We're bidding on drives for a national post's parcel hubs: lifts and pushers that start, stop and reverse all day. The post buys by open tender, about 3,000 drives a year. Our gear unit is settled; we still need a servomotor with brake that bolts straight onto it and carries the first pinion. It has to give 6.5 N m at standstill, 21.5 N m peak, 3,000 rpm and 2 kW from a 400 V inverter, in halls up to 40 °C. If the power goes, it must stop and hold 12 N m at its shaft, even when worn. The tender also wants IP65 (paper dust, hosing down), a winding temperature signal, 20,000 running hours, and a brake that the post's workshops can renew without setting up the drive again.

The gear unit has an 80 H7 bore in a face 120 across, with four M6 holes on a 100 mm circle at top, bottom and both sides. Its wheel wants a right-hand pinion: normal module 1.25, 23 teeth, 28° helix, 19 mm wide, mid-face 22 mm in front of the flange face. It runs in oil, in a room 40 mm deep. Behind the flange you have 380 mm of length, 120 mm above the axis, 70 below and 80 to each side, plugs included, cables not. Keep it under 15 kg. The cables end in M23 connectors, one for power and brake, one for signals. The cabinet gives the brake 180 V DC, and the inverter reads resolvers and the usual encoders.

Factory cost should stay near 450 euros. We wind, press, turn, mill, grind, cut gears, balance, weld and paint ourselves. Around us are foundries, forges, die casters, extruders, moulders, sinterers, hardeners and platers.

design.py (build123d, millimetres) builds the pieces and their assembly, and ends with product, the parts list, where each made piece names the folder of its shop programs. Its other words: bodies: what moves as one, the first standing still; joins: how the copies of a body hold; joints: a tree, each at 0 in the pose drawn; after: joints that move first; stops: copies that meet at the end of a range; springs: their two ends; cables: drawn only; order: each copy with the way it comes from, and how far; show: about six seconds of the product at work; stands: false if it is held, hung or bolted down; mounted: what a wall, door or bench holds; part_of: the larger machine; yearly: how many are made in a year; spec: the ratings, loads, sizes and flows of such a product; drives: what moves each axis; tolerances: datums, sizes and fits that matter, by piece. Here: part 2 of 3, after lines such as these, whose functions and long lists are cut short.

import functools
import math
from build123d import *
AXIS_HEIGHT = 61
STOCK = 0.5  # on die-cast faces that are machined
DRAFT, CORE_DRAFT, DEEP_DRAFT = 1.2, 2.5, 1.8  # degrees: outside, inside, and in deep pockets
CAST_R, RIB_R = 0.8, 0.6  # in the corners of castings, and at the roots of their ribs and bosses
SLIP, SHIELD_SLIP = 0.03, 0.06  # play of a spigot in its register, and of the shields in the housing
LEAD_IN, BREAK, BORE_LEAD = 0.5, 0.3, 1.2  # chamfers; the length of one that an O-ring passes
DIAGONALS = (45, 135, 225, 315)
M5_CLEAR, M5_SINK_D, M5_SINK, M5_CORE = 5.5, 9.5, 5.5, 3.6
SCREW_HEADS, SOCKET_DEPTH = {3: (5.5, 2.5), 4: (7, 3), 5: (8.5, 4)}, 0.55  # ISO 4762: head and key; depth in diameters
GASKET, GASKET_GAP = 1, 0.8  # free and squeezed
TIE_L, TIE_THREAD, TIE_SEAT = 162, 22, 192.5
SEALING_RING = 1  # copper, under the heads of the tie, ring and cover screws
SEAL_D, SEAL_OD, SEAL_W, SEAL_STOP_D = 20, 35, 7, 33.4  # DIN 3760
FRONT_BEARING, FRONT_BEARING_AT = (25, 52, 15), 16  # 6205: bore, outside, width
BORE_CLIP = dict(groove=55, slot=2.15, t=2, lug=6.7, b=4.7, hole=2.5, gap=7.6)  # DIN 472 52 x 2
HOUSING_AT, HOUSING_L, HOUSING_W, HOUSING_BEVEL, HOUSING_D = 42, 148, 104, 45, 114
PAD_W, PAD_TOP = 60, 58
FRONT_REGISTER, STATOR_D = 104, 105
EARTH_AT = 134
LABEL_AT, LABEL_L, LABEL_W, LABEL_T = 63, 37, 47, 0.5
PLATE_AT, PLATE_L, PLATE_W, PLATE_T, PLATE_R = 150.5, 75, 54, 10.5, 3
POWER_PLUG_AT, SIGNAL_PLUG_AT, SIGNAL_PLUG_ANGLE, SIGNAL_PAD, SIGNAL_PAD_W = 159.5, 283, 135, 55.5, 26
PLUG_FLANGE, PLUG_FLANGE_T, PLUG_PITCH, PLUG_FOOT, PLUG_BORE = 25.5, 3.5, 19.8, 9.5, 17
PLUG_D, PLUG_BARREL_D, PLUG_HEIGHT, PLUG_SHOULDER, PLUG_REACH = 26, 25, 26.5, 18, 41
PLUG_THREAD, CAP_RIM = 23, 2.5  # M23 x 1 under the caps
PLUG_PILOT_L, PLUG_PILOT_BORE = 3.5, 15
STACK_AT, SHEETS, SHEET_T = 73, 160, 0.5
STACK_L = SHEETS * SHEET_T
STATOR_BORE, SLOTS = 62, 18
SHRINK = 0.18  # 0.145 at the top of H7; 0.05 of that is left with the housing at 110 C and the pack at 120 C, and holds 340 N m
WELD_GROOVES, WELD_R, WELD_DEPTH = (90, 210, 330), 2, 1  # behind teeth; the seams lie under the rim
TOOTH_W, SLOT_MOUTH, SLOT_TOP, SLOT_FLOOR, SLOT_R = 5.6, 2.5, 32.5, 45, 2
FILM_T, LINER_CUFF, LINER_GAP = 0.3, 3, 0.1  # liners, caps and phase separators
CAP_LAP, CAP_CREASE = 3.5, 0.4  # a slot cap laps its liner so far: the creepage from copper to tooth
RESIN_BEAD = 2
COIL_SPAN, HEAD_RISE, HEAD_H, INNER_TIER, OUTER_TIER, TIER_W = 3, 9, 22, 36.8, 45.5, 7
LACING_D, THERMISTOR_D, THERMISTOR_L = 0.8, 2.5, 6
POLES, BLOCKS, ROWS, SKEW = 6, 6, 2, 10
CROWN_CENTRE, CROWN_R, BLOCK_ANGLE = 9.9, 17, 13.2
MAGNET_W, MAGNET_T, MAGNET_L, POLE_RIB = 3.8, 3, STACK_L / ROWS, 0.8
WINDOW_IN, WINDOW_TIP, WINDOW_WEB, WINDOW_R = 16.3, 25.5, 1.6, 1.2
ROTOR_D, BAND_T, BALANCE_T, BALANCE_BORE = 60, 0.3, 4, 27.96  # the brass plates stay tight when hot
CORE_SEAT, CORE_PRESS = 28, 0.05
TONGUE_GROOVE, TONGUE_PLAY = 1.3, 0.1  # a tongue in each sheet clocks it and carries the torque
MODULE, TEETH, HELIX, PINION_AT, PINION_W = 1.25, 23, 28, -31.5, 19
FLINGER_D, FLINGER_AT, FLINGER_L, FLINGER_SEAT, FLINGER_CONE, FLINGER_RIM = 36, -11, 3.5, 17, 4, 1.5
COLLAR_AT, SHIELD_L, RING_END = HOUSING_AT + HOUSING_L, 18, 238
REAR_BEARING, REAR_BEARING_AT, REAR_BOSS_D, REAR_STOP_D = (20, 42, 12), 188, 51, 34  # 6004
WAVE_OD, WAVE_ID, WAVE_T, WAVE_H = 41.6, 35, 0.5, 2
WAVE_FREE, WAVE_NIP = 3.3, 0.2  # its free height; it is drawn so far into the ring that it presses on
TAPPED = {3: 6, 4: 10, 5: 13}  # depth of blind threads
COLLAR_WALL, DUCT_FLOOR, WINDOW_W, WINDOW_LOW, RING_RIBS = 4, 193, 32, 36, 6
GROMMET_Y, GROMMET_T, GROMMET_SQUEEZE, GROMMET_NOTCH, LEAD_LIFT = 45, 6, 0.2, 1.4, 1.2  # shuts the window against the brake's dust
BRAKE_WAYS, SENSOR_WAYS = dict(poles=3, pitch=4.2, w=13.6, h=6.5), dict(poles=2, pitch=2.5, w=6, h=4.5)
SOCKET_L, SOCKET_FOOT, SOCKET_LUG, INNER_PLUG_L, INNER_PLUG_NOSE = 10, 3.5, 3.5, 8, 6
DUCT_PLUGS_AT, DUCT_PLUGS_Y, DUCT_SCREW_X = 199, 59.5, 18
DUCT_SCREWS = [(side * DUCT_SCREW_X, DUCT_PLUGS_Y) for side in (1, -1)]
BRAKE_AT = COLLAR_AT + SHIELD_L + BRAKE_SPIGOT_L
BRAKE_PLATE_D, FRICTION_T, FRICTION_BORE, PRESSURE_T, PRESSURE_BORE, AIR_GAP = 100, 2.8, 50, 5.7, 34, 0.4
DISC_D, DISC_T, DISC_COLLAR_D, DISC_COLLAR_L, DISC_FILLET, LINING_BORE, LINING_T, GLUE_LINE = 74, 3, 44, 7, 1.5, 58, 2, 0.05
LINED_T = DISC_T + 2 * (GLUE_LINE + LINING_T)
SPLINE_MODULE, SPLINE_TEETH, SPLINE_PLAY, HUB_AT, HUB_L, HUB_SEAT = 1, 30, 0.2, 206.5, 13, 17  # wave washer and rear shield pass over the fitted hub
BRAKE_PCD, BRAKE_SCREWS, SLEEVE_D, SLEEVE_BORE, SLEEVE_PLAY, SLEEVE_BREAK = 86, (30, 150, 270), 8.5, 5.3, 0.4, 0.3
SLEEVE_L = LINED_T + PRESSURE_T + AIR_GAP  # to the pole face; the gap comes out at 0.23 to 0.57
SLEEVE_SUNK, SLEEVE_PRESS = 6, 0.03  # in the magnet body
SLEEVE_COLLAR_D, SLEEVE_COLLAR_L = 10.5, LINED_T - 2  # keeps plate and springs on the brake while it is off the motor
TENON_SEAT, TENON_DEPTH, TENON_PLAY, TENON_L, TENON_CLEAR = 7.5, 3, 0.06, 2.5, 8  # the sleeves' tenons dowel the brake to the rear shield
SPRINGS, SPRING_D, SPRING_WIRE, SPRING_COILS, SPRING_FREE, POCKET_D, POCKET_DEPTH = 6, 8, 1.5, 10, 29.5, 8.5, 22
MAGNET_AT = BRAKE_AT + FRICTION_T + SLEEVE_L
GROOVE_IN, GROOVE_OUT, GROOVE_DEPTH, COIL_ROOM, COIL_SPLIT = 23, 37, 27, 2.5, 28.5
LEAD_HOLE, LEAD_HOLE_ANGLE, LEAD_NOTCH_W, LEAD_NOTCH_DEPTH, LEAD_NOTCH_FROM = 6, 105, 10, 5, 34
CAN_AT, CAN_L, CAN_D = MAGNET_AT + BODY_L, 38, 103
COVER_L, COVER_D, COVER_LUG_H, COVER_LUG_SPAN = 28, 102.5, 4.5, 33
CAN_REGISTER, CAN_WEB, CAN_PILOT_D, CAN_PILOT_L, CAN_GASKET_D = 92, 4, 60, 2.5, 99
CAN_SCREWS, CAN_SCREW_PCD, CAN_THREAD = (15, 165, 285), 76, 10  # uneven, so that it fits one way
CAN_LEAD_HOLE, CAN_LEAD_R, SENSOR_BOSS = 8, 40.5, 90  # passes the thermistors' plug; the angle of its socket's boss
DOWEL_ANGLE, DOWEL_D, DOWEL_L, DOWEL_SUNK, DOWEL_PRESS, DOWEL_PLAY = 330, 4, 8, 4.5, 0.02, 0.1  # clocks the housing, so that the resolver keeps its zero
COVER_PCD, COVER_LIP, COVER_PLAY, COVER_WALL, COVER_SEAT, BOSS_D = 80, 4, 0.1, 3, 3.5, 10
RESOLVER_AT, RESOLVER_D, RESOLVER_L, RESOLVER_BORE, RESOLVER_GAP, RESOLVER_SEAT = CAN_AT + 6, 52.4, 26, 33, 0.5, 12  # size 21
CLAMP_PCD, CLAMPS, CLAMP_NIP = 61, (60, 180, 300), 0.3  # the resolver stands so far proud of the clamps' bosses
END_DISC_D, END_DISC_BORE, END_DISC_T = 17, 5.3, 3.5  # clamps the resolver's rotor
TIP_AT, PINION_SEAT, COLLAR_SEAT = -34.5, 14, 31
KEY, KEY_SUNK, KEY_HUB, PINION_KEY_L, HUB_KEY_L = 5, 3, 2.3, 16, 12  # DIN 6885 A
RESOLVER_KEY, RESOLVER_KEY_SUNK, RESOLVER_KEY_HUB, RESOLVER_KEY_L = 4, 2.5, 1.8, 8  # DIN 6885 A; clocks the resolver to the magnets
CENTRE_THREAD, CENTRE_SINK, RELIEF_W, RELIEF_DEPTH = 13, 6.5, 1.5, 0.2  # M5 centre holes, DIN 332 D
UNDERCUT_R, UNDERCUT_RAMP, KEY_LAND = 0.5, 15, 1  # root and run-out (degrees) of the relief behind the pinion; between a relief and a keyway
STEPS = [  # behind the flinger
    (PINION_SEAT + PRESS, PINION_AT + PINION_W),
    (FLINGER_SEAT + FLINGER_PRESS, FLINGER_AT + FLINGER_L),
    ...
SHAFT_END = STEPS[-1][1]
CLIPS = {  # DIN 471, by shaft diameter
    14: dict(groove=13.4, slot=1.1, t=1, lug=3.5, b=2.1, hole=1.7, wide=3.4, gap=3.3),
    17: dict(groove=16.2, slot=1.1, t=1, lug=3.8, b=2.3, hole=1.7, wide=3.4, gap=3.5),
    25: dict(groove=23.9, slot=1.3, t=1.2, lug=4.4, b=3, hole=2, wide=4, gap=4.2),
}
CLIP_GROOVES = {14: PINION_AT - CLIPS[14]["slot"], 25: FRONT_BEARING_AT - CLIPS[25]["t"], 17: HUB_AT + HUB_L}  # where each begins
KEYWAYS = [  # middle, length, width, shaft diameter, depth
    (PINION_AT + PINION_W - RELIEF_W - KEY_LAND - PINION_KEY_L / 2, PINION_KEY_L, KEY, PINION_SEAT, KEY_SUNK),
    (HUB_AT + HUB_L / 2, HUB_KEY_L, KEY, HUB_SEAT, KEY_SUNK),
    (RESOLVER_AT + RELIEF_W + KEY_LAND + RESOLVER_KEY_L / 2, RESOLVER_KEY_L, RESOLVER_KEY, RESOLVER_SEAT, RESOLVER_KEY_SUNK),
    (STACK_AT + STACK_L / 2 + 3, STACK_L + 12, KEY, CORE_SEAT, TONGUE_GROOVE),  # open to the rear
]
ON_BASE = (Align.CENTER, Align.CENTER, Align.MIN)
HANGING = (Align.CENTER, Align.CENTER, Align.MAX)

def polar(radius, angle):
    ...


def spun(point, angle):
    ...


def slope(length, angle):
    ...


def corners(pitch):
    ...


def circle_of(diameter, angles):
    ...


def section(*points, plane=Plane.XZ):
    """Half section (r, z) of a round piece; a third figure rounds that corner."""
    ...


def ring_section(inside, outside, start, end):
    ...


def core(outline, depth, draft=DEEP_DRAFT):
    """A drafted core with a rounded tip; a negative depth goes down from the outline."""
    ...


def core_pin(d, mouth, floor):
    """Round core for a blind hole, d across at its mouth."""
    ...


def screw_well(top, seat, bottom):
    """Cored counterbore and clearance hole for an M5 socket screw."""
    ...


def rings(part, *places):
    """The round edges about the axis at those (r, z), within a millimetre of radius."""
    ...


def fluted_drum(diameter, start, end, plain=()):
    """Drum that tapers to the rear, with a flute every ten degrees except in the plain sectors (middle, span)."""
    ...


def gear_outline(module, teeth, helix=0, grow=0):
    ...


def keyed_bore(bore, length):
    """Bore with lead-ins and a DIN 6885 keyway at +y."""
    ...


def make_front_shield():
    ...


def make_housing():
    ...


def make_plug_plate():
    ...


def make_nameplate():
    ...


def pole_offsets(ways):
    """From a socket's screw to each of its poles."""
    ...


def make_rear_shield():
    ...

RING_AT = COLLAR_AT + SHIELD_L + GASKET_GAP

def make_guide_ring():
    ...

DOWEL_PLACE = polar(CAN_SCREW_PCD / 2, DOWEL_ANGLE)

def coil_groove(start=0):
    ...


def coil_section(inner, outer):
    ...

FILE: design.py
def make_potting():
    with BuildPart() as resin:
        revolve(coil_groove(1), Axis.Z)
        revolve(coil_section(GROOVE_IN + COIL_ROOM, GROOVE_OUT - COIL_ROOM), Axis.Z, mode=Mode.SUBTRACT)
        with Locations((0, GROOVE_OUT - COIL_ROOM - 1, 0)):
            Box(LEAD_NOTCH_W, 5, LEAD_NOTCH_DEPTH, align=(Align.CENTER, Align.MIN, Align.MIN), mode=Mode.SUBTRACT)
    return resin.part


def make_friction_plate():
    with BuildPart() as plate:
        with BuildSketch():
            Circle(BRAKE_PLATE_D / 2)
            Circle(FRICTION_BORE / 2, mode=Mode.SUBTRACT)
            with Locations(*circle_of(BRAKE_PCD, BRAKE_SCREWS)):
                Circle(TENON_CLEAR / 2, mode=Mode.SUBTRACT)
        extrude(amount=FRICTION_T)
    return plate.part


def make_pressure_plate():
    with BuildPart() as plate:
        with BuildSketch():
            Circle(BRAKE_PLATE_D / 2)
            Circle(PRESSURE_BORE / 2, mode=Mode.SUBTRACT)
            for angle, width in [(a, SLEEVE_D + SLEEVE_PLAY) for a in BRAKE_SCREWS] + [(LEAD_HOLE_ANGLE, LEAD_NOTCH_W)]:
                with Locations(Rot(0, 0, angle) * Pos(BRAKE_PCD / 2 + 5 + (width - SLEEVE_D - SLEEVE_PLAY) / 2, 0)):
                    SlotCenterToCenter(10, width, mode=Mode.SUBTRACT)
        extrude(amount=PRESSURE_T)
    return plate.part


SLEEVE_TIP, SLEEVE_END = -FRICTION_T - TENON_L, SLEEVE_L + SLEEVE_SUNK  # its z = 0 lies on the friction plate


def make_sleeve():
    tenon, collar, r, bore = (TENON_SEAT - TENON_PLAY) / 2, SLEEVE_COLLAR_D / 2, (SLEEVE_D + SLEEVE_PRESS) / 2, SLEEVE_BORE / 2
    with BuildPart() as sleeve:
        revolve(section((bore, SLEEVE_TIP), (tenon - LEAD_IN, SLEEVE_TIP), (tenon, SLEEVE_TIP + LEAD_IN), (tenon, 0), (collar, 0), (collar, SLEEVE_COLLAR_L), (r, SLEEVE_COLLAR_L),
                        (r, SLEEVE_END - SLEEVE_BREAK), (r - SLEEVE_BREAK, SLEEVE_END), (bore, SLEEVE_END)), Axis.Z)
    return sleeve.part


SPRING_L = POCKET_DEPTH + AIR_GAP


def make_brake_spring():
    with BuildPart() as spring:
        revolve(ring_section(SPRING_D - 2 * SPRING_WIRE, SPRING_D, 0, SPRING_L), Axis.Z)
    return spring.part


def make_brake_disc():
    collar = DISC_COLLAR_D / 2
    with BuildPart() as disc:
        revolve(section((0, -DISC_COLLAR_L), (collar - LEAD_IN, -DISC_COLLAR_L), (collar, LEAD_IN - DISC_COLLAR_L), (collar, 0, DISC_FILLET), (DISC_D / 2, 0), (DISC_D / 2, DISC_T), (0, DISC_T)), Axis.Z)
        extrude(gear_outline(SPLINE_MODULE, SPLINE_TEETH, grow=SPLINE_PLAY), DISC_COLLAR_L, both=True, mode=Mode.SUBTRACT)
    return disc.part


def make_lining():
    with BuildPart() as lining:
        revolve(ring_section(LINING_BORE, DISC_D, 0, LINING_T), Axis.Z)
    return lining.part


def toothed_blank(tip, length):
    return section((0, 0), (tip - LEAD_IN, 0), (tip + 0.1, LEAD_IN + 0.1), (tip + 0.1, length - LEAD_IN - 0.1), (tip - LEAD_IN, length), (0, length))


def make_brake_hub():
    with BuildPart() as hub:
        extrude(gear_outline(SPLINE_MODULE, SPLINE_TEETH), HUB_L)
        revolve(toothed_blank(SPLINE_MODULE * (SPLINE_TEETH + 2) / 2, HUB_L), Axis.Z, mode=Mode.INTERSECT)
        add(keyed_bore(HUB_SEAT, HUB_L), mode=Mode.SUBTRACT)
    return hub.part


# ---------------------------------------------------------------- resolver housing and cover

SOCKET_FLOOR = RESOLVER_AT - CAN_AT
SOCKET_TOP = SOCKET_FLOOR + RESOLVER_L - CLAMP_NIP
BOSS_TOP = CAN_L - COVER_LIP
CAN_PAD = Plane((*polar(SIGNAL_PAD, SIGNAL_PLUG_ANGLE), SIGNAL_PLUG_AT - CAN_AT), x_dir=(0, 0, 1), z_dir=(*polar(1, SIGNAL_PLUG_ANGLE), 0))
PAD_BORE_L = SIGNAL_PAD - CLAMP_PCD / 2 - 3


def bossed_room(z, diameter, boss_d):
    """A round room, less the bosses of the cover's screws, which run out into its wall."""
    with BuildSketch(Plane.XY.offset(z)) as room:
        Circle(diameter / 2)
        with PolarLocations(COVER_PCD / 2 + 4, len(DIAGONALS), DIAGONALS[0]):
            SlotCenterToCenter(8, boss_d, mode=Mode.SUBTRACT)
        for amount in (-2, 2):  # rounds its corners
            offset(amount=amount)
    return room.sketch


@functools.cache
def resolver_housing_casting():
    top, pilot, seat = CAN_L + STOCK, CAN_PILOT_D / 2 + STOCK, RESOLVER_D / 2 - STOCK
    with BuildPart() as can:
        add(fluted_drum(CAN_D, GASKET_GAP - STOCK, top, [(SIGNAL_PLUG_ANGLE, 38)]))
        with BuildSketch(Plane.XY.offset(GASKET_GAP - STOCK)):
            with Locations(Rot(0, 0, SIGNAL_PLUG_ANGLE)):
                RectangleRounded(SIGNAL_PAD + STOCK + 0.6, SIGNAL_PAD_W + 1, 2, align=(Align.MIN, Align.CENTER))
        extrude(amount=SIGNAL_PLUG_AT - CAN_AT + SIGNAL_PAD_W / 2, taper=DRAFT)
        revolve(section((0, -CAN_PILOT_L - STOCK), (pilot - 0.1, -CAN_PILOT_L - STOCK), (pilot + 0.1, -STOCK, CAST_R), (CAN_REGISTER / 2 + STOCK - 0.1, -STOCK), (CAN_REGISTER / 2 + STOCK, 1), (0, 1)), Axis.Z)
        fillet(rings(can, (CAN_REGISTER / 2 + STOCK, GASKET_GAP - STOCK)), STOCK)
        add(resolver_room(), mode=Mode.SUBTRACT)
        revolve(section((0, -CAN_PILOT_L - STOCK), (seat - 1.5, -CAN_PILOT_L - STOCK), (seat - 2, SOCKET_FLOOR + STOCK), (seat - 0.7, SOCKET_FLOOR + STOCK, CAST_R), (seat + 0.2, SOCKET_TOP + STOCK), (0, SOCKET_TOP + STOCK)), Axis.Z, mode=Mode.SUBTRACT)
        # a slide cores the connector's bore, and pins the bosses from both ends
        with Locations(CAN_PAD):
            add(pad_core(), mode=Mode.SUBTRACT)
        for angle in DIAGONALS:
            front, rear = (CAN_WEB, BOSS_TOP - 9) if angle == SIGNAL_PLUG_ANGLE else (BOSS_TOP - 15, BOSS_TOP - 12)
            with Locations(polar(COVER_PCD / 2, angle)):
                add([core_pin(6, -STOCK, front), core_pin(M5_CORE + 0.1, BOSS_TOP + STOCK, rear)], mode=Mode.SUBTRACT)
    return can.part


def pad_core():
    with BuildPart() as pin:
        revolve(section((0, 2), (PLUG_BORE / 2 - 0.25, 2), (PLUG_BORE / 2 - 1, -PAD_BORE_L), (0, -PAD_BORE_L)), Axis.Z)
    return pin.part


def resolver_room():
    wall, socket = CAN_REGISTER / 2 - STOCK, RESOLVER_D / 2 + 3.9
    with BuildPart() as room:
        add(core(bossed_room(BOSS_TOP + STOCK, 2 * wall, BOSS_D - 1.5), CAN_WEB - BOSS_TOP - STOCK))
        with BuildSketch(Plane.XY.offset(CAN_WEB)):
            Circle(socket)
            with Locations(*circle_of(CLAMP_PCD, (*CLAMPS, SENSOR_BOSS))):
                Circle(BOSS_D / 2 - 0.5)
            for amount in (1.5, -1.5):
                offset(amount=amount)
        extrude(amount=SOCKET_TOP + STOCK - CAN_WEB, taper=DEEP_DRAFT, mode=Mode.SUBTRACT)
        fillet(room.faces().filter_by(Axis.Z).sort_by(Axis.Z)[0].inner_wires()[0].edges(), CAST_R)
        revolve(section((0, BOSS_TOP + STOCK), (wall, BOSS_TOP + STOCK), (wall + 0.3, CAN_L + STOCK), (0, CAN_L + STOCK)), Axis.Z)
    return room.part


def make_resolver_housing():
    pilot, register, seat = (CAN_PILOT_D - SLIP) / 2, CAN_REGISTER / 2, RESOLVER_D / 2 + SLIP / 2
    with BuildPart() as can:
        add(resolver_housing_casting())
        # pilot, seat and gasket step at the front; register and resolver seat at the rear
        revolve(section((0, -5), (65, -5), (65, GASKET_GAP), (register - 0.1, GASKET_GAP), (register - 0.1, 0), (pilot, 0), (pilot, LEAD_IN - CAN_PILOT_L), (pilot - LEAD_IN, -CAN_PILOT_L), (0, -CAN_PILOT_L)), Axis.Z, mode=Mode.SUBTRACT)
        revolve(section((0, SOCKET_FLOOR), (seat, SOCKET_FLOOR), (seat, SOCKET_TOP - LEAD_IN), (seat + LEAD_IN, SOCKET_TOP), (CLAMP_PCD / 2 + 5, SOCKET_TOP), (CLAMP_PCD / 2 + 5, BOSS_TOP), (register, BOSS_TOP),
                        (register, CAN_L - BREAK), (register + BREAK, CAN_L), (65, CAN_L), (65, CAN_L + 2), (0, CAN_L + 2)), Axis.Z, mode=Mode.SUBTRACT)
        with BuildSketch(CAN_PAD):
            Rectangle(2 * CAN_L, 2 * SIGNAL_PAD_W)
        extrude(amount=3, mode=Mode.SUBTRACT)
        with Locations(CAN_PAD):
            Hole(PLUG_BORE / 2, PAD_BORE_L)
            with Locations(*corners(PLUG_PITCH)):
                Hole(3 / 2, TAPPED[3])  # M3
        with Locations(*[(x, y, BOSS_TOP) for x, y in circle_of(COVER_PCD, DIAGONALS)]):
            Hole(5 / 2, TAPPED[5])  # M5
        with Locations(*[(x, y, SOCKET_TOP) for x, y in circle_of(CLAMP_PCD, CLAMPS)]):
            Hole(4 / 2, TAPPED[4])  # M4
        with Locations((*polar(CLAMP_PCD / 2, SENSOR_BOSS), SOCKET_TOP)):
            Hole(3 / 2, TAPPED[3])  # M3
        with BuildSketch():
            with Locations(*circle_of(CAN_SCREW_PCD, CAN_SCREWS)):
                Circle(M5_CLEAR / 2)
            with Locations(polar(CAN_LEAD_R, LEAD_HOLE_ANGLE)):
                Circle(CAN_LEAD_HOLE / 2)
            with Locations(DOWEL_PLACE):
                Circle((DOWEL_D + DOWEL_PLAY) / 2)
        extrude(amount=CAN_WEB + 1, mode=Mode.SUBTRACT)
    return can.part


COVER_AT = CAN_AT + CAN_L + GASKET_GAP
LIP_END = -COVER_LIP - GASKET_GAP


def cover_lugs():
    """Four raised sectors round the screws, standing on z = 0."""
    rim = COVER_D / 2 - slope(COVER_L + STOCK, DRAFT)
    with BuildPart() as lugs:
        Cylinder(COVER_D, 1, align=HANGING)
        with BuildSketch() as plan:
            for angle in DIAGONALS:
                Polygon((0, 0), polar(60, angle - COVER_LUG_SPAN / 2), polar(60, angle + COVER_LUG_SPAN / 2), align=None)
            Circle(COVER_PCD / 2 - 8.5, mode=Mode.SUBTRACT)
            fillet(plan.vertices(), 2)
        extrude(amount=COVER_LUG_H, taper=5)
        fillet([edge for root in lugs.faces().sort_by(SortBy.AREA)[-2].inner_wires() for edge in root.edges()], CAST_R)
        Cone(rim, rim - slope(COVER_LUG_H, 5), COVER_LUG_H, align=ON_BASE, mode=Mode.INTERSECT)
    return lugs.part


@functools.cache
def cover_casting():
    lip, end = CAN_REGISTER / 2 + STOCK, LIP_END - STOCK
    with BuildPart() as cover:
        add(fluted_drum(COVER_D, -STOCK, COVER_L, [(a, COVER_LUG_SPAN) for a in DIAGONALS]))
        with Locations((0, 0, COVER_L)):
            add(cover_lugs())
        revolve(section((0, end), (lip - 0.2, end), (lip, 0), (0, 0)), Axis.Z)
        fillet(rings(cover, (lip, -STOCK)), STOCK)
        add(core(bossed_room(end, CAN_REGISTER - 5, BOSS_D + 4), COVER_L - COVER_WALL - end), mode=Mode.SUBTRACT)
        with Locations(*circle_of(COVER_PCD, DIAGONALS)):
            add(screw_well(COVER_L + COVER_LUG_H, COVER_SEAT, end), mode=Mode.SUBTRACT)
    return cover.part


def make_cover():
    lip = (CAN_REGISTER - COVER_PLAY) / 2
    with BuildPart() as cover:
        add(cover_casting())
        revolve(section((0, LIP_END - 2), (60, LIP_END - 2), (60, 0), (lip, 0), (lip, LIP_END + LEAD_IN), (lip - LEAD_IN, LIP_END), (0, LIP_END)), Axis.Z, mode=Mode.SUBTRACT)
    return cover.part


def make_end_disc():
    r, bore = END_DISC_D / 2, END_DISC_BORE / 2
    with BuildPart() as disc:
        revolve(section((bore, 0), (r - BREAK, 0), (r, BREAK), (r, END_DISC_T - BREAK), (r - BREAK, END_DISC_T), (bore, END_DISC_T)), Axis.Z)
    return disc.part


def make_can_gasket():
    with BuildPart() as gasket:
        revolve(ring_section(CAN_REGISTER, CAN_GASKET_D, 0, GASKET), Axis.Z)
    return gasket.part


# ---------------------------------------------------------------- shaft, pinion, flinger


def shaft_step(k):
    """(r, z) along one step: a lead-in at its free end and a relief at its shoulder, which faces the collar."""
    (d, end), start = STEPS[k], STEPS[k - 1][1] if k else TIP_AT
    r, relief = d / 2, d / 2 - RELIEF_DEPTH
    if d == COLLAR_SEAT:
        return [(r - BREAK, start), (r, start + BREAK), (r, end)]
    if start == TIP_AT:
        return [(r - LEAD_IN, start), (r, start + LEAD_IN), (r, end - RELIEF_W), (relief, end - RELIEF_W + slope(RELIEF_DEPTH, 90 - UNDERCUT_RAMP)), (relief, end, UNDERCUT_R)]
    if end < STACK_AT:
        return [(r - LEAD_IN, start), (r, start + (3 * LEAD_IN if d == SEAL_D else LEAD_IN)), (r, end - RELIEF_W), (relief, end - RELIEF_W), (relief, end)]
    return [(relief, start), (relief, start + RELIEF_W), (r, start + RELIEF_W), (r, end - LEAD_IN), (r - LEAD_IN, end)]


def make_shaft():
    with BuildPart() as shaft:
        revolve(section((0, TIP_AT), *[point for k in range(len(STEPS)) for point in shaft_step(k)], (0, SHAFT_END)), Axis.Z)
        for d, start in CLIP_GROOVES.items():
            revolve(ring_section(CLIPS[d]["groove"], d + 1, start, start + CLIPS[d]["slot"]), Axis.Z, mode=Mode.SUBTRACT)
        for middle, length, width, d, depth in KEYWAYS:
            with BuildSketch(Plane((0, d / 2 - depth, middle), x_dir=(0, 0, 1), z_dir=(0, 1, 0))):
                SlotOverall(length, width)
            extrude(amount=width, mode=Mode.SUBTRACT)
        with Locations(Pos(0, 0, SHAFT_END), Pos(0, 0, TIP_AT) * Rot(180, 0, 0)):
            CounterSinkHole(5 / 2, CENTRE_SINK / 2, CENTRE_THREAD, 60)  # M5
    return shaft.part


PITCH_D = MODULE * TEETH / math.cos(math.radians(HELIX))
TWIST = math.degrees(slope(PINION_W, HELIX) / (PITCH_D / 2))


def make_pinion():
    with BuildPart() as pinion:
        add(Solid.extrude_linear_with_rotation(gear_outline(MODULE, TEETH, HELIX).face(), (0, 0, 0), (0, 0, PINION_W), TWIST))
        add(keyed_bore(PINION_SEAT, PINION_W), mode=Mode.SUBTRACT)
    return pinion.part


def make_flinger():
    r, bore = FLINGER_D / 2, FLINGER_SEAT / 2
    with BuildPart() as flinger:
        revolve(section((bore, 0), (r - FLINGER_CONE, 0), (r, FLINGER_L - FLINGER_RIM), (r, FLINGER_L), (bore + BREAK, FLINGER_L), (bore, FLINGER_L - BREAK)), Axis.Z)
    return flinger.part


# ---------------------------------------------------------------- rotor

BLOCK_TURNS = [(k - (BLOCKS - 1) / 2) * BLOCK_ANGLE for k in range(BLOCKS)]


def rotor_outline():
    """Six crowned poles, each with a flat for every magnet, between ribs that locate the outer ones."""
    reach = CROWN_R / math.cos(math.radians(BLOCK_ANGLE / 2))
    crown = [polar(reach, (k - BLOCKS / 2) * BLOCK_ANGLE) for k in range(BLOCKS + 1)]
    rib_x, rib_y = spun((CROWN_R + POLE_RIB, slope(CROWN_R, BLOCK_ANGLE / 2)), BLOCK_TURNS[-1])
    return [spun((CROWN_CENTRE + x, y), 90 + pole * 360 / POLES) for pole in range(POLES) for x, y in [(rib_x, -rib_y), *crown, (rib_x, rib_y)]]


def rotor_window():
    with BuildSketch() as window:
        foot = spun((WINDOW_IN + 3, -WINDOW_WEB / 2), 180 / POLES)
        root = spun((WINDOW_IN - 3, -WINDOW_WEB / 2), 180 / POLES)
        Polygon((root[0], -root[1]), (foot[0], -foot[1]), (WINDOW_TIP, 0), foot, root, align=None)
        Circle(WINDOW_IN, mode=Mode.SUBTRACT)
        fillet(window.vertices(), WINDOW_R)
    return window.sketch


def make_rotor_sheet():
    window = rotor_window()
    with BuildPart() as sheet:
        with BuildSketch():
            Polygon(*rotor_outline(), align=None)
            Circle(CORE_SEAT / 2, mode=Mode.SUBTRACT)
            with PolarLocations(CORE_SEAT / 2, 1, 90 + SKEW / 2):
                RectangleRounded(2 * (TONGUE_GROOVE - TONGUE_PLAY), KEY - TONGUE_PLAY, 0.3)
            with PolarLocations(0, POLES, 90):
                add(window, mode=Mode.SUBTRACT)
        extrude(amount=SHEET_T)
    return sheet.part


def make_magnet():
    with BuildPart() as magnet:
        Box(MAGNET_T, MAGNET_W, MAGNET_L, align=(Align.MIN, Align.CENTER, Align.MIN))
    return magnet.part


def make_balancing_plate():
    r, bore = ROTOR_D / 2, BALANCE_BORE / 2
    with BuildPart() as plate:
        revolve(section((bore + BREAK, 0), (r, 0), (r, BALANCE_T), (bore + BREAK, BALANCE_T), (bore, BALANCE_T - BREAK), (bore, BREAK)), Axis.Z)
    return plate.part


def make_band():
    with BuildPart() as band:
        revolve(ring_section(ROTOR_D, ROTOR_D + 2 * BAND_T, 0, STACK_L + 2 * BALANCE_T), Axis.Z)
    return band.part


# ---------------------------------------------------------------- stator

SLOT_PITCH = 360 / SLOTS


def slot_side(x, inset=0):
    """Half width of the slot on +x, between parallel-sided teeth."""
    return slope(x, SLOT_PITCH / 2) - (TOOTH_W / 2 + inset) / math.cos(math.radians(SLOT_PITCH / 2))


def slot_outline(top, inset=0, z=0):
    floor = SLOT_FLOOR - inset
    with BuildSketch(Plane.XY.offset(z)) as slot:
        Polygon((top, -slot_side(top, inset)), (floor, -slot_side(floor, inset)), (floor, slot_side(floor, inset)), (top, slot_side(top, inset)), align=None)
        fillet(slot.vertices().group_by(Axis.X)[-1], SLOT_R - inset)
    return slot.sketch


def make_stator_sheet():
    slot = slot_outline(SLOT_TOP)
    with BuildPart() as sheet:
        with BuildSketch():
            Circle((STATOR_D + SHRINK) / 2)
            Circle(STATOR_BORE / 2, mode=Mode.SUBTRACT)
            with PolarLocations(0, SLOTS):
                add(slot, mode=Mode.SUBTRACT)
            with PolarLocations(STATOR_BORE / 2, SLOTS):
                Rectangle(4, SLOT_MOUTH, mode=Mode.SUBTRACT)
            with Locations(*circle_of(STATOR_D + 2 * (WELD_R - WELD_DEPTH), WELD_GROOVES)):
                Circle(WELD_R, mode=Mode.SUBTRACT)
        extrude(amount=SHEET_T)
    return sheet.part


def film(path, z):
    """Section of a strip of film along its middle line; a third figure is the inner radius of a crease."""
    points = [Vector(*corner[:2]) for corner in path]
    runs = [(b - a).normalized() for a, b in zip(points, points[1:])]
    faces = {1: [], -1: []}
    for corner, point, before, after in zip(path, points, runs[:1] + runs, runs + runs[-1:]):
        mitre = (before + after).rotate(Axis.Z, 90) * (FILM_T / 2 / (1 + before.dot(after)))
        for side, face in faces.items():
            outside = side * before.cross(after).Z < 0
            face.append((point.X + side * mitre.X, point.Y + side * mitre.Y, *[radius + FILM_T * outside for radius in corner[2:]]))
    return section(*faces[-1], *faces[1][::-1], plane=Plane.XY.offset(z))


def slot_fold(tips, back, inset, radius):
    """Middle line of a U that lies along both sides of the slot."""
    return [(tips, -slot_side(tips, inset)), (back, -slot_side(back, inset), radius), (back, slot_side(back, inset), radius), (tips, slot_side(tips, inset))]


LINER_PATH = slot_fold(SLOT_TOP + LINER_GAP, SLOT_FLOOR - FILM_T / 2, FILM_T / 2, SLOT_R - FILM_T)
CAP_PATH = slot_fold(SLOT_TOP + CAP_LAP, SLOT_TOP + FILM_T / 2, 1.5 * FILM_T, CAP_CREASE)
SEPARATOR_PATH = [polar(OUTER_TIER + 2.9, 26), (*polar(OUTER_TIER - 2.2, 31.2), 3), (*polar(INNER_TIER + 4.8, 65.3), 3), polar(INNER_TIER - 2.4, 72.8)]


def make_slot_liner():
    with BuildPart() as liner:
        extrude(film(LINER_PATH, -LINER_CUFF), STACK_L + 2 * LINER_CUFF, dir=(0, 0, 1))
    return liner.part


def make_slot_cap():
    with BuildPart() as cap:
        extrude(film(CAP_PATH, -LINER_CUFF), STACK_L + 2 * LINER_CUFF, dir=(0, 0, 1))
    return cap.part


def make_phase_separator():
    """Lies between a coil's inner tier and the next coil's outer tier, and laps both crossovers."""
    with BuildPart() as separator:
        extrude(film(SEPARATOR_PATH, 0), HEAD_H - HEAD_RISE, dir=(0, 0, 1))
    return separator.part


def make_resin():
    """It soaks the whole winding; drawn where it shuts the slot mouths and sets as a bead on the pack's ends"""
    inner = STATOR_BORE / 2 + 0.3
    with BuildPart() as resin:
        with BuildSketch():
            with PolarLocations((inner + SLOT_TOP) / 2, SLOTS):
                Rectangle(SLOT_TOP - inner, SLOT_MOUTH)
        extrude(amount=STACK_L)
        for z in (-RESIN_BEAD, STACK_L):
            revolve(ring_section(2 * inner, 2 * SLOT_TOP, z, z + RESIN_BEAD), Axis.Z)
    return resin.part


def end_turn():
    """One end of a coil, standing on z = 0: it leaves its first slot in the outer tier and reaches the last in the inner."""
    last, half = COIL_SPAN * SLOT_PITCH, 5.5
    path = lambda side: [polar(r + side * TIER_W / 2, a) for r, a in ((OUTER_TIER, -half), (OUTER_TIER, 0.42 * last), (INNER_TIER, 0.58 * last), (INNER_TIER, last + half + 1))]
    outer, inner = path(1), path(-1)
    with BuildPart() as turn:
        with BuildSketch(Plane.XY.offset(HEAD_RISE)) as plan:
            with BuildLine():
                for (a, b, c, d), side in ((outer, 1), (inner, -1)):
                    RadiusArc(a, b, -OUTER_TIER - side * TIER_W / 2)
                    Line(b, c)
                    RadiusArc(c, d, -INNER_TIER - side * TIER_W / 2)
                Line(outer[0], inner[0])
                Line(outer[-1], inner[-1])
            make_face()
            fillet(plan.vertices(), 2.8)
        extrude(amount=HEAD_H - HEAD_RISE)
        fillet(turn.edges().group_by(Axis.Z)[-1], 2)
        for tier, angle in ((OUTER_TIER, 0), (INNER_TIER, last)):
            with BuildSketch(Plane.XY.offset(HEAD_RISE)) as top:
                Polygon((tier - 3, -2.6), (tier + 3, -2.9), (tier + 3, 2.9), (tier - 3, 2.6), align=None)
                fillet(top.vertices().group_by(Axis.X)[-1], 1.5)
            foot = slot_outline(SLOT_TOP + FILM_T, FILM_T, LINER_CUFF + 0.5)
            loft([face.rotate(Axis.Z, angle) for face in (foot.face(), top.sketch.face())], ruled=True)
    return turn.part


def coil_side(z):
    """What liner and cap leave of the slot."""
    under_cap = [(x, side * slot_side(x, 2 * FILM_T), *crease) for x, side, *crease in ((SLOT_TOP + CAP_LAP + 0.1, -1), (SLOT_TOP + FILM_T, -1, CAP_CREASE), (SLOT_TOP + FILM_T, 1, CAP_CREASE), (SLOT_TOP + CAP_LAP + 0.1, 1))]
    with BuildSketch(Plane.XY.offset(z)) as side:
        add(slot_outline(SLOT_TOP + CAP_LAP + 0.1, FILM_T))
        add(section(*under_cap[::-1], plane=Plane.XY))
    return side.sketch


def make_coil():
    """68 turns of 0.85 mm wire; three coils in series make a phase of 1.9 ohms."""
    turn, side = end_turn(), coil_side(-LINER_CUFF - 0.5)
    with BuildPart() as coil:
        for angle in (0, COIL_SPAN * SLOT_PITCH):
            extrude(side.rotate(Axis.Z, angle), STACK_L + 2 * LINER_CUFF + 1)
        add(turn.moved(Pos(0, 0, STACK_L)))
        add(turn.mirror(Plane.XY))
    return coil.part


def make_lacing():
    inner, outer = INNER_TIER - TIER_W / 2, OUTER_TIER + TIER_W / 2
    with BuildPart() as loop:
        with BuildSketch(Plane.XZ):
            with Locations(((inner + outer) / 2, (HEAD_RISE + HEAD_H) / 2)):
                RectangleRounded(outer - inner + 2 * LACING_D, HEAD_H - HEAD_RISE + 2 * LACING_D, LACING_D + 0.1)
                Rectangle(outer - inner + 0.04, HEAD_H - HEAD_RISE, mode=Mode.SUBTRACT)
        extrude(amount=1, both=True)
    return loop.part


def make_thermistor():
    with BuildPart() as bead:
        Box(THERMISTOR_D, THERMISTOR_L, THERMISTOR_D, align=ON_BASE)
        fillet(bead.edges().filter_by(Axis.Y), 0.6)
    return bead.part


# ---------------------------------------------------------------- bought units


def make_plug_base():
    """Flange of an angled M23 socket, standing on z = 0."""
    with BuildPart() as base:
        with BuildSketch():
            RectangleRounded(PLUG_FLANGE, PLUG_FLANGE, 3)
        extrude(amount=PLUG_FLANGE_T)
        with BuildSketch():
            RectangleRounded(PLUG_FLANGE - 1.5, PLUG_FLANGE - 1.5, 6)
            with Locations(*corners(PLUG_PITCH + 1)):
                RectangleRounded(7.4, 7.4, 3.1, mode=Mode.SUBTRACT)
        extrude(amount=PLUG_FOOT)
        chamfer(base.faces().sort_by(Axis.Z)[-1].outer_wire().edges(), 0.4)
        with Locations(*[(x, y, PLUG_FOOT) for x, y in corners(PLUG_PITCH)]):
            Hole(3.2 / 2)
        revolve(section((0, 0), (PLUG_BORE / 2, 0), (PLUG_BORE / 2, PLUG_FOOT - 4), (PLUG_BORE / 2 + 1.2, PLUG_FOOT - 4), (PLUG_BORE / 2 + 1.2, PLUG_FOOT), (0, PLUG_FOOT)), Axis.Z, mode=Mode.SUBTRACT)
        revolve(ring_section(PLUG_BORE + 1.6, PLUG_BORE + 5.8, 0, 1.15), Axis.Z, mode=Mode.SUBTRACT)
        pilot, way = PLUG_BORE / 2 - 0.2, PLUG_PILOT_BORE / 2
        revolve(section((way + 0.3, -PLUG_PILOT_L), (pilot - 0.3, -PLUG_PILOT_L), (pilot, 0.3 - PLUG_PILOT_L), (pilot, 0), (PLUG_BORE / 2, 0), (PLUG_BORE / 2, 2), (way, 1), (way, 0.3 - PLUG_PILOT_L)), Axis.Z)
    return base.part


def make_plug_elbow():
    """Its swivelling head, which opens toward +x."""
    barrel = Plane.YZ.offset(-PLUG_D / 2).shift_origin((-PLUG_D / 2, 0, PLUG_HEIGHT))
    mitre = Plane((0, 0, PLUG_HEIGHT), z_dir=(1, 0, 1))
    top = PLUG_HEIGHT + PLUG_D / 2
    with BuildPart() as riser:
        revolve(section((0, PLUG_FOOT - 4), (PLUG_BORE / 2 + 1.2, PLUG_FOOT - 4), (PLUG_BORE / 2 + 1.2, PLUG_FOOT), (PLUG_D / 2 - 1.5, PLUG_FOOT), (PLUG_D / 2 - 1.5, PLUG_FOOT + 1), (PLUG_D / 2, PLUG_FOOT + 2), (PLUG_D / 2, top), (0, top)), Axis.Z)
        split(bisect_by=mitre.offset(2.5), keep=Keep.BOTTOM)
    with BuildPart() as elbow:
        with BuildSketch(barrel):
            Circle(PLUG_BARREL_D / 2)
        extrude(amount=PLUG_D / 2 + PLUG_SHOULDER)
        split(bisect_by=mitre, keep=Keep.TOP)
        with BuildSketch(barrel.offset(PLUG_D / 2 + PLUG_SHOULDER)):
            Circle(PLUG_THREAD / 2)
        extrude(amount=PLUG_REACH - PLUG_SHOULDER)
        add(riser.part)
        with BuildSketch(Plane.XY.offset(PLUG_FOOT + 3)):  # the lid on its back
            Polygon((-PLUG_D / 2 - 0.8, -6), (-PLUG_D / 2 + 2.5, -10.5), (-6, -10.5), (-6, 10.5), (-PLUG_D / 2 + 2.5, 10.5), (-PLUG_D / 2 - 0.8, 6), align=None)
        extrude(amount=top - PLUG_FOOT - 3)
        for side in (-1, 1):  # it narrows to the top
            with BuildSketch(Plane.YZ.offset(-PLUG_D / 2 - 1)):
                with BuildLine():
                    Polyline((side * 4, top), (side * 11, top - 8), (side * 14, top - 8), (side * 14, top), close=True)
                make_face()
            extrude(amount=PLUG_D / 2 - 4.9, dir=(1, 0, 0), mode=Mode.SUBTRACT)
        with Locations((0, 0, PLUG_HEIGHT)):
            Cylinder(PLUG_BORE / 2, PLUG_HEIGHT, align=HANGING, mode=Mode.SUBTRACT)
            Sphere(PLUG_BORE / 2 + 1.2, mode=Mode.SUBTRACT)
        with BuildSketch(barrel.offset(PLUG_D / 2)):
            Circle(PLUG_BORE / 2 + 1)
        extrude(amount=PLUG_REACH, mode=Mode.SUBTRACT)
    return elbow.part


INSERT_AT, INSERT_L, PIN_L = 18, 11, 10
POWER_PINS = [(*polar(5.5, a), 2) for a in (90, 0, 180, 270)] + [(*polar(6.3, a), 1) for a in DIAGONALS]  # earth, U, V, W, four for the brake
SIGNAL_PINS = [(*polar(6.5, 40 * k), 1) for k in range(9)] + [(*polar(2.6, 120 * k), 1) for k in range(3)]


def plug_insert(pins):
    with BuildPart() as insert:
        Cylinder(PLUG_BORE / 2 + 1, INSERT_L, align=ON_BASE)
        for x, y, d in pins:
            with Locations((x, y, -2)):
                Cylinder(d / 2, INSERT_L + PIN_L + 2, align=ON_BASE)
    return insert.part


def make_power_insert():
    return plug_insert(POWER_PINS)


def make_signal_insert():
    return plug_insert(SIGNAL_PINS)


def make_plug_cap(length, rim_d, sides):
    with BuildPart() as cap:
        Cylinder(PLUG_BARREL_D / 2, length, align=ON_BASE)
        with BuildSketch(Plane.XY.offset(length - CAP_RIM)) as rim:
            RegularPolygon(rim_d / 2, sides, rotation=180 / sides)
            fillet(rim.vertices(), 2)
        extrude(amount=CAP_RIM)
        Cylinder(PLUG_THREAD / 2, length - 2, align=ON_BASE, mode=Mode.SUBTRACT)
    return cap.part

def plug_nose(ways):
    """Its two cut corners key it."""
    with BuildSketch(Plane.XY.offset(SOCKET_L)) as nose:
        with Locations((SOCKET_LUG + ways["w"] / 2, 0)):
            Rectangle(ways["w"] - 1.6, ways["h"] - 1.6)
        chamfer(nose.vertices().group_by(Axis.Y)[-1], 0.8)
    return nose.sketch


def make_inner_socket(ways):
    """On a foot whose screw is the origin; it opens toward +z."""
    with BuildPart() as socket:
        with Locations((SOCKET_LUG, 0)):
            Box(ways["w"], ways["h"], SOCKET_L, align=(Align.MIN, Align.CENTER, Align.MIN))
        with BuildSketch():
            Circle(SOCKET_LUG - 0.3)
            Rectangle(SOCKET_LUG, ways["h"] - 1, align=(Align.MIN, Align.CENTER))
            Circle(3.4 / 2, mode=Mode.SUBTRACT)
        extrude(amount=SOCKET_FOOT)
        extrude(plug_nose(ways), -INNER_PLUG_NOSE, mode=Mode.SUBTRACT)
    return socket.part


def make_inner_plug(ways):
    with BuildPart() as plug:
        with Locations((SOCKET_LUG, 0, SOCKET_L)):
            Box(ways["w"], ways["h"], INNER_PLUG_L, align=(Align.MIN, Align.CENTER, Align.MIN))
        extrude(plug_nose(ways), -INNER_PLUG_NOSE)
    return plug.part


def make_resolver_stator():
    r, bore = RESOLVER_D / 2, RESOLVER_BORE / 2
    with BuildPart() as stator:
        revolve(section((bore, 0), (r - 0.4, 0), (r, 0.4), (r, RESOLVER_L), (r - 3, RESOLVER_L), (r - 3, RESOLVER_L - 4), (r - 4, RESOLVER_L - 4), (r - 4, RESOLVER_L - 1, 2), (bore + 1, RESOLVER_L - 1, 2), (bore + 1, RESOLVER_L - 6), (bore, RESOLVER_L - 6)), Axis.Z)
    return stator.part


def make_resolver_rotor():
    r, bore = RESOLVER_BORE / 2 - RESOLVER_GAP, RESOLVER_SEAT / 2
    with BuildPart() as rotor:
        revolve(section((bore, 0), (bore + 3, 0), (bore + 3, 1), (r, 1), (r, RESOLVER_L - 6), (r - 1.5, RESOLVER_L - 6), (r - 1.5, RESOLVER_L - 2, 2), (bore + 3, RESOLVER_L - 2), (bore + 3, RESOLVER_L), (bore, RESOLVER_L)), Axis.Z)
        Box(RESOLVER_KEY, bore + RESOLVER_KEY_HUB, RESOLVER_L, align=(Align.CENTER, Align.MIN, Align.MIN), mode=Mode.SUBTRACT)
    return rotor.part


def bearing_ring(size, outer):
    # The balls, which run in the inner ring's groove, and both seals are drawn as one ring with the outer
    bore, outside, width = size
    split_d, ball_r = bore + 0.32 * (outside - bore), 0.14 * (outside - bore)
    with BuildPart() as ring:
        revolve(ring_section(split_d + 0.1, outside, 0, width) if outer else ring_section(bore, split_d, 0, width), Axis.Z)
        if outer:
            chamfer(ring.edges().filter_by(GeomType.CIRCLE).group_by(SortBy.RADIUS)[-1], 0.3)
            for z in (0, width - 0.5):  # the seals lie under the faces
                revolve(ring_section(split_d, bore + 0.7 * (outside - bore), z, z + 0.5), Axis.Z, mode=Mode.SUBTRACT)
        with Locations((0, 0, width / 2)):
            Torus((bore + outside) / 4, ball_r if outer else ball_r + 0.05, mode=Mode.ADD if outer else Mode.SUBTRACT)
    return ring.part


def make_front_outer_ring():
    return bearing_ring(FRONT_BEARING, True)


def make_front_inner_ring():
    return bearing_ring(FRONT_BEARING, False)


def make_rear_outer_ring():
    return bearing_ring(REAR_BEARING, True)


def make_rear_inner_ring():
    return bearing_ring(REAR_BEARING, False)


def make_shaft_seal():
    r, h, w = SEAL_D / 2, (SEAL_OD - SEAL_D) / 2, SEAL_W
    case = [(0.93, 0), (1, 0.1), (1, 0.9), (0.93, 1), (0.76, 1), (0.72, 0.95), (0.72, 0.28)]
    lip = [(0.3, 0.28), (0.25, 0.42), (0.3, 0.56), (0.3, 0.76), (0.36, 0.8), (0.36, 0.88), (0.3, 0.95), (0.23, 0.95), (0, 0.72), (0.205, 0.28), (0.22, 0)]
    with BuildPart() as seal:
        revolve(section(*[(r + a * h, b * w) for a, b in case], *[(r + a * w, b * w) for a, b in lip]), Axis.Z)
        with Locations((0, 0, 0.66 * w)):
            Torus(r + 0.34 * w, 0.07 * w)  # garter spring
    return seal.part


def make_shaft_circlip(d):
    clip = CLIPS[d]
    inner, across = clip["groove"] / 2, (clip["gap"] + clip["wide"]) / 2
    with BuildPart() as ring:
        with BuildSketch() as flat:
            with Locations((0, 0.2 * clip["b"])):
                Circle(inner + 0.8 * clip["b"])
            with Locations((-across, -0.6 * inner), (across, -0.6 * inner)):
                Rectangle(clip["wide"], inner + clip["lug"], align=(Align.CENTER, Align.MAX))
            Circle(inner + clip["lug"], mode=Mode.INTERSECT)
            Circle(inner, mode=Mode.SUBTRACT)
            Rectangle(clip["gap"], inner + 2 * clip["lug"], align=(Align.CENTER, Align.MAX), mode=Mode.SUBTRACT)
            fillet(flat.vertices(), 0.15 * clip["b"])
            down = math.sqrt((inner + clip["lug"] - clip["hole"]) ** 2 - across**2)
            with Locations((-across, -down), (across, -down)):
                Circle(clip["hole"] / 2, mode=Mode.SUBTRACT)
        extrude(amount=clip["t"])
    return ring.part


def make_bore_circlip():
    clip = BORE_CLIP
    outer = clip["groove"] / 2
    reach, across = outer - clip["lug"] + clip["hole"], clip["gap"] / 2 + clip["hole"]
    turn = math.asin(across / reach)
    with BuildPart() as ring:
        with BuildSketch() as flat:
            Circle(outer + clip["b"])
            with Locations((0, -0.2 * clip["b"])):
                Circle(outer - 0.8 * clip["b"], mode=Mode.SUBTRACT)
            with Locations(Rot(0, 0, math.degrees(turn)) * Pos(-clip["gap"] / 4, -outer)):
                Rectangle(2 * clip["hole"] + clip["gap"] / 2, 2 * clip["lug"])
            mirror(about=Plane.YZ)
            Circle(outer, mode=Mode.INTERSECT)
            Rectangle(clip["gap"], 2 * outer, align=(Align.CENTER, Align.MAX), mode=Mode.SUBTRACT)
            fillet(flat.vertices(), 0.2 * clip["b"])
            with Locations(*[(side * across, -reach * math.cos(turn)) for side in (-1, 1)]):
                Circle(clip["hole"] / 2, mode=Mode.SUBTRACT)
        extrude(amount=clip["t"])
    return ring.part


def make_wave_washer():
    wave = (WAVE_H + WAVE_NIP - WAVE_T) / 2
    rim = lambda d: Edge.make_spline([(*polar(d / 2, a), wave + polar(wave, 3 * a)[0]) for a in range(0, 360, 10)], periodic=True)
    with BuildPart() as washer:
        extrude(Face.make_surface_from_curves(rim(WAVE_ID), rim(WAVE_OD)), amount=WAVE_T, dir=(0, 0, 1))
    return washer.part


def make_key(length, width=KEY):
    with BuildPart() as key:
        with BuildSketch():
            SlotOverall(length, width)
        extrude(amount=width)
        chamfer(key.edges().group_by(Axis.Z)[0] + key.edges().group_by(Axis.Z)[-1], 0.3)
    return key.part


def make_o_ring(bore, cord):
    with BuildPart() as ring:
        Torus((bore + cord) / 2, cord / 2)
    return ring.part


def make_dowel():
    with BuildPart() as pin:
        Cylinder(DOWEL_D / 2, DOWEL_L, align=ON_BASE)
        chamfer(pin.edges().filter_by(GeomType.CIRCLE), DOWEL_D / 10)
    return pin.part


def make_washer(bore, outside, thickness):
    with BuildPart() as washer:
        revolve(ring_section(bore, outside, 0, thickness), Axis.Z)
    return washer.part


def make_screw(d, length):
    """ISO 4762."""
    head, key = SCREW_HEADS[d]
    with BuildPart() as screw:
        revolve(section((0, -length), (0.38 * d, -length), (d / 2, 0.12 * d - length), (d / 2, 0), (head / 2, 0), (head / 2, 0.9 * d), (head / 2 - 0.08 * d, d), (0, d)), Axis.Z)
        with BuildSketch(Plane.XY.offset(d)):
            RegularPolygon(key / 2, 6, major_radius=False)
        extrude(amount=-SOCKET_DEPTH * d, mode=Mode.SUBTRACT)
    return screw.part


def make_tie_screw():
    return make_screw(5, TIE_L)


def make_earth_terminal():
    with BuildPart() as terminal:
        with BuildSketch():
            Circle(4)
            Rectangle(6.8, 2.8, align=(Align.MIN, Align.CENTER))
            Circle(4.3 / 2, mode=Mode.SUBTRACT)
        extrude(amount=0.75)
        with BuildSketch(Plane.YZ.offset(6.2)):
            with Locations((0, 1.65)):
                Circle(1.65)
                Circle(0.9, mode=Mode.SUBTRACT)
        extrude(amount=4.8)
    return terminal.part


# ---------------------------------------------------------------- places


def at(station, angle=0):
    """On the axis, that far behind the flange face."""
    return Pos(station, 0, AXIS_HEIGHT) * Location(Plane.YZ) * Rot(0, 0, angle)


def each(station, points):
    return [at(station) * Pos(x, y) for x, y in points]


def on_pad(station, y=0, z=0):
    return Pos(station, y, AXIS_HEIGHT + PAD_TOP + z)


FLIP = Rot(180, 0, 0)
POWER_PLUG = on_pad(POWER_PLUG_AT, z=PLATE_T)
SIGNAL_PLUG = Pos(SIGNAL_PLUG_AT, 0, AXIS_HEIGHT) * Rot(SIGNAL_PLUG_ANGLE - 90, 0, 0) * Pos(0, 0, SIGNAL_PAD)
PLUGS = (POWER_PLUG, SIGNAL_PLUG)


def in_barrel(plug, reach):
    return plug * Pos(reach, 0, PLUG_HEIGHT) * Location(Plane.YZ)


def row_turn(row):
    return (row - (ROWS - 1) / 2) * SKEW


def in_stack(k):
    """The rear row of rotor sheets lies the other way up, so that the tongue skews it the other way."""
    row = k * ROWS // SHEETS
    return at(STACK_AT + (k + row) * SHEET_T, row_turn(row)) * Rot(0, 180 * row, 0)


def keyed(middle, length, width, d, depth):
    return Pos(middle, 0, AXIS_HEIGHT + d / 2 - depth)


SLOT_ANGLES = [k * SLOT_PITCH for k in range(SLOTS)]
DISC_AT = BRAKE_AT + FRICTION_T + LINING_T + GLUE_LINE
PRESSURE_AT = BRAKE_AT + FRICTION_T + LINED_T
MAGNET_PLACES = [at(STACK_AT + row * MAGNET_L, 90 + row_turn(row) + pole * 360 / POLES) * Pos(CROWN_CENTRE, 0) * Rot(0, 0, turn) * Pos(CROWN_R, 0)
                 for row in range(ROWS) for pole in range(POLES) for turn in BLOCK_TURNS]
COIL_ANGLES = SLOT_ANGLES[::2]
HEAD_END = STACK_AT + STACK_L + HEAD_H
THERMISTOR_ANGLES = [a + 2 for a in COIL_ANGLES[3:6]]  # one on each phase
RESOLVER_END = RESOLVER_AT + RESOLVER_L
BRAKE_PLUG = at(DUCT_PLUGS_AT) * Pos(*DUCT_SCREWS[0]) * Rot(0, 0, 180)
SENSOR_PLUGS = (at(DUCT_PLUGS_AT) * Pos(*DUCT_SCREWS[1]), at(CAN_AT + SOCKET_TOP, SENSOR_BOSS) * Pos(CLAMP_PCD / 2, 0))  # before and behind the brake
EARTH = on_pad(EARTH_AT)
CAN_GASKETS = (CAN_AT, CAN_AT + CAN_L)
GASKET_SQUEEZE = (GASKET - GASKET_GAP) / 2
SPRING_SEATS = circle_of(BRAKE_PCD, range(0, 360, 360 // SPRINGS))


# ---------------------------------------------------------------- leads

PHASE_WIRE, BRAKE_WIRE, SIGNAL_WIRE = 2.2, 1.3, 1  # 1.5, 0.34 and 0.14 mm2
LINK_WIRE = 1.3  # the coils' own wire in a glass sleeve


def spot(station, x=0, y=0):
    return Vector(station, x, AXIS_HEIGHT + y)


def local(place, x, y, z):
    return (place * Pos(x, y, z)).position


def lead(d, colour, *way):
    """A wire along straight runs, bent at each corner to a little over three diameters' radius."""
    through = [(way[0], (way[1] - way[0]).normalized())]
    for before, corner, after in zip(way, way[1:], way[2:]):
        a, b = (corner - before).normalized(), (after - corner).normalized()
        half = math.radians(a.get_angle(b)) / 2
        reach = 3.3 * d * math.tan(half)
        through += [(corner - a * reach, a), (corner + (b - a).normalized() * reach * math.tan(half / 2), (a + b).normalized()), (corner + b * reach, b)]
    through.append((way[-1], (way[-1] - way[-2]).normalized()))
    return {"d": d, "finish": f"{colour} plastic", "through": [["stator", [round(v, 2) for v in p], [round(v, 3) for v in t]] for p, t in through]}


def from_pin(plug, pin, down):
    """From a contact round the elbow, and down to that far below the plug's flange."""
    y, up, _ = pin
    return [local(plug, INSERT_AT - 2, y, PLUG_HEIGHT + up), local(plug, -0.8 * up, y, PLUG_HEIGHT + up), local(plug, -0.8 * up, y, -down)]


def round_head(station, radius, *angles):
    return [spot(station, *polar(radius, a)) for a in angles]


def pole(plug, ways, k, beyond):
    """On the line of pole k: so far behind the plug, or, from 0 down, before the socket."""
    return local(plug, pole_offsets(ways)[k], 0, beyond + (SOCKET_L + INNER_PLUG_L) * (beyond > 0))


def from_plug(plug, ways, k, run):
    return [pole(plug, ways, k, run) - Vector(run, 0, 0), pole(plug, ways, k, run)]


def through_grommet(plug, ways, k):
    end, station, low = pole(plug, ways, k, 0), DUCT_FLOOR + LEAD_LIFT, GROMMET_Y - 4.5
    return [spot(station - 7, end.Y, low), spot(station, end.Y, low), spot(station, end.Y, DUCT_PLUGS_Y), end]


def leads():
    head, over = OUTER_TIER + TIER_W / 2, STATOR_D / 2 - 1.5
    earth, u, v, w = POWER_PINS[0], POWER_PINS[1], POWER_PINS[3], POWER_PINS[2]
    floor = PLATE_T + PAD_TOP
    wires = [
        lead(PHASE_WIRE, "green", *from_pin(POWER_PLUG, earth, PLATE_T - 1.65), local(EARTH, 11, 0, 1.65)),
        lead(PHASE_WIRE, "black", *from_pin(POWER_PLUG, u, floor - over - 0.3), *round_head(HEAD_END - 12, over, 69), *round_head(HEAD_END - 9, over - 0.8, 55)),
        lead(PHASE_WIRE, "red", *from_pin(POWER_PLUG, v, PLATE_T - 2), spot(HEAD_END - 9, 0, head)),
        lead(PHASE_WIRE, "blue", *from_pin(POWER_PLUG, w, floor - over - 0.3), *round_head(HEAD_END - 12, over, 111), *round_head(HEAD_END - 9, over - 0.8, 125)),
    ]
    for angle in COIL_ANGLES[-2:]:  # star point: the last coils of the three phases are joined
        wires.append(lead(LINK_WIRE, "white", *round_head(HEAD_END - 6, head + 0.4, angle + 18), *round_head(HEAD_END - 6, head + 2, angle + 27, angle + 41), *round_head(HEAD_END - 6, head + 0.4, angle + 50)))
    for k, (pin, colour, side, coil_x) in enumerate(zip((POWER_PINS[7], POWER_PINS[6], POWER_PINS[5]), ("white", "red", "blue"), (6, -1, -5), (3.5, 0, -3.5))):
        down = from_pin(POWER_PLUG, pin, floor - over + 0.2)
        wires.append(lead(BRAKE_WIRE, colour, *down, spot(HEAD_END + 1, side, over - 0.2), *through_grommet(BRAKE_PLUG, BRAKE_WAYS, k)))
        above = spot(MAGNET_AT + 3.3, coil_x, DUCT_PLUGS_Y)
        wires.append(lead(BRAKE_WIRE, colour, *from_plug(BRAKE_PLUG, BRAKE_WAYS, k, 2.5), above, spot(above.X, coil_x, math.sqrt((GROOVE_OUT - COIL_ROOM) ** 2 - coil_x**2))))
    bead = lambda k, y: local(at(HEAD_END, THERMISTOR_ANGLES[k]), OUTER_TIER, y, THERMISTOR_D / 2)
    for k in range(2):  # the thermistors are in series
        wires.append(lead(SIGNAL_WIRE, "yellow", bead(k, THERMISTOR_L / 2), *round_head(HEAD_END + 2, OUTER_TIER + 1, THERMISTOR_ANGLES[k] + 13, THERMISTOR_ANGLES[k] + 27), bead(k + 1, -THERMISTOR_L / 2)))
    front, rear = SENSOR_PLUGS
    for k, (first, way, round_to, pin) in enumerate(((2, 1, (190, 160, 130), SIGNAL_PINS[1]), (0, -1, (), SIGNAL_PINS[0]))):
        start = [bead(first, way * THERMISTOR_L / 2), bead(first, way * 8), bead(first, way * 8) + Vector(7 - 1.5 * k, 0, 0)]
        wires.append(lead(SIGNAL_WIRE, "yellow", *start, *round_head(HEAD_END + 8.25, OUTER_TIER - 2, *round_to), *through_grommet(front, SENSOR_WAYS, k)))
        x, y = spun((CAN_LEAD_R + 1, 1.25 - 2.5 * k), LEAD_HOLE_ANGLE)
        back = from_plug(rear, SENSOR_WAYS, k, 4.5)
        wires.append(lead(SIGNAL_WIRE, "yellow", *from_plug(front, SENSOR_WAYS, k, 6), spot(pole(front, SENSOR_WAYS, k, 6).X, x, y), spot(back[1].X + 2 * (1 - k), x, y), back[1] + Vector(2 * (1 - k), 0, 0), back[0]))
        side, end = local(SIGNAL_PLUG, -0.8 * pin[1], 17, -21), pole(rear, SENSOR_WAYS, k, 0)
        wires.append(lead(SIGNAL_WIRE, "yellow", end, Vector(side.X, end.Y, end.Z + 1.5 * (1 - k)), side, *from_pin(SIGNAL_PLUG, pin, 15)[::-1]))
    for k, (pin, colour) in enumerate(zip(SIGNAL_PINS[2:8], ("red", "black", "blue", "white", "green", "brown"))):
        side, down = -17.5 - 1.4 * k, 20 + 1.1 * k
        angle = SIGNAL_PLUG_ANGLE + 24 + 4 * k
        wires.append(lead(SIGNAL_WIRE, colour, *from_pin(SIGNAL_PLUG, pin, 14 + 0.5 * k), local(SIGNAL_PLUG, -0.8 * pin[1], side, -down), local(SIGNAL_PLUG, RESOLVER_END + 8 - SIGNAL_PLUG_AT, side, -down),
                          *round_head(RESOLVER_END + 8, RESOLVER_BORE / 2 + 3.3, angle), *round_head(RESOLVER_END - 1, RESOLVER_BORE / 2 + 3.3, angle)))
    for k, angle in enumerate(COIL_ANGLES[1:7]):  # the links between the three coils of each phase lie on the front head
        station = STACK_AT - HEAD_H + 4 + 3 * (k % 3)
        wires.append(lead(LINK_WIRE, "white", *round_head(station, head + 0.4, angle + 21), *round_head(station, head + 2, *range(round(angle) + 31, round(angle) + 112, 20)), *round_head(station, head + 0.4, angle + 121)))
    return wires


if __name__ == "__main__":
    stator_sheet, rotor_sheet, magnet, coil = make_stator_sheet(), make_rotor_sheet(), make_magnet(), make_coil()
    liner, cap, separator, lacing, thermistor = make_slot_liner(), make_slot_cap(), make_phase_separator(), make_lacing(), make_thermistor()
    sensor_socket, sensor_plug, sealing_ring = make_inner_socket(SENSOR_WAYS), make_inner_plug(SENSOR_WAYS), make_washer(5.2, 9, SEALING_RING)
    base, elbow, balance, lining = make_plug_base(), make_plug_elbow(), make_balancing_plate(), make_lining()
    sleeve, spring, can_gasket, tie_screw = make_sleeve(), make_brake_spring(), make_can_gasket(), make_tie_screw()
    screw = functools.cache(make_screw)
    assembly = Compound(children=[
        at(HOUSING_AT) * make_housing(),  # Housing-1
        at(0) * make_front_shield(),  # Front shield-1
        at(COLLAR_AT) * make_rear_shield(),  # Rear shield-1
        at(RING_AT) * make_guide_ring(),  # Guide ring-1
        at(CAN_AT) * make_resolver_housing(),  # Resolver housing-1
        at(COVER_AT) * make_cover(),  # Rear cover-1
        on_pad(PLATE_AT) * make_plug_plate(),  # Plug plate-1
        on_pad(LABEL_AT) * make_nameplate(),  # Nameplate-1
        *[at(STACK_AT + k * SHEET_T) * stator_sheet for k in range(SHEETS)],  # Stator sheet
        *[at(STACK_AT, a) * liner for a in SLOT_ANGLES],  # Slot liner
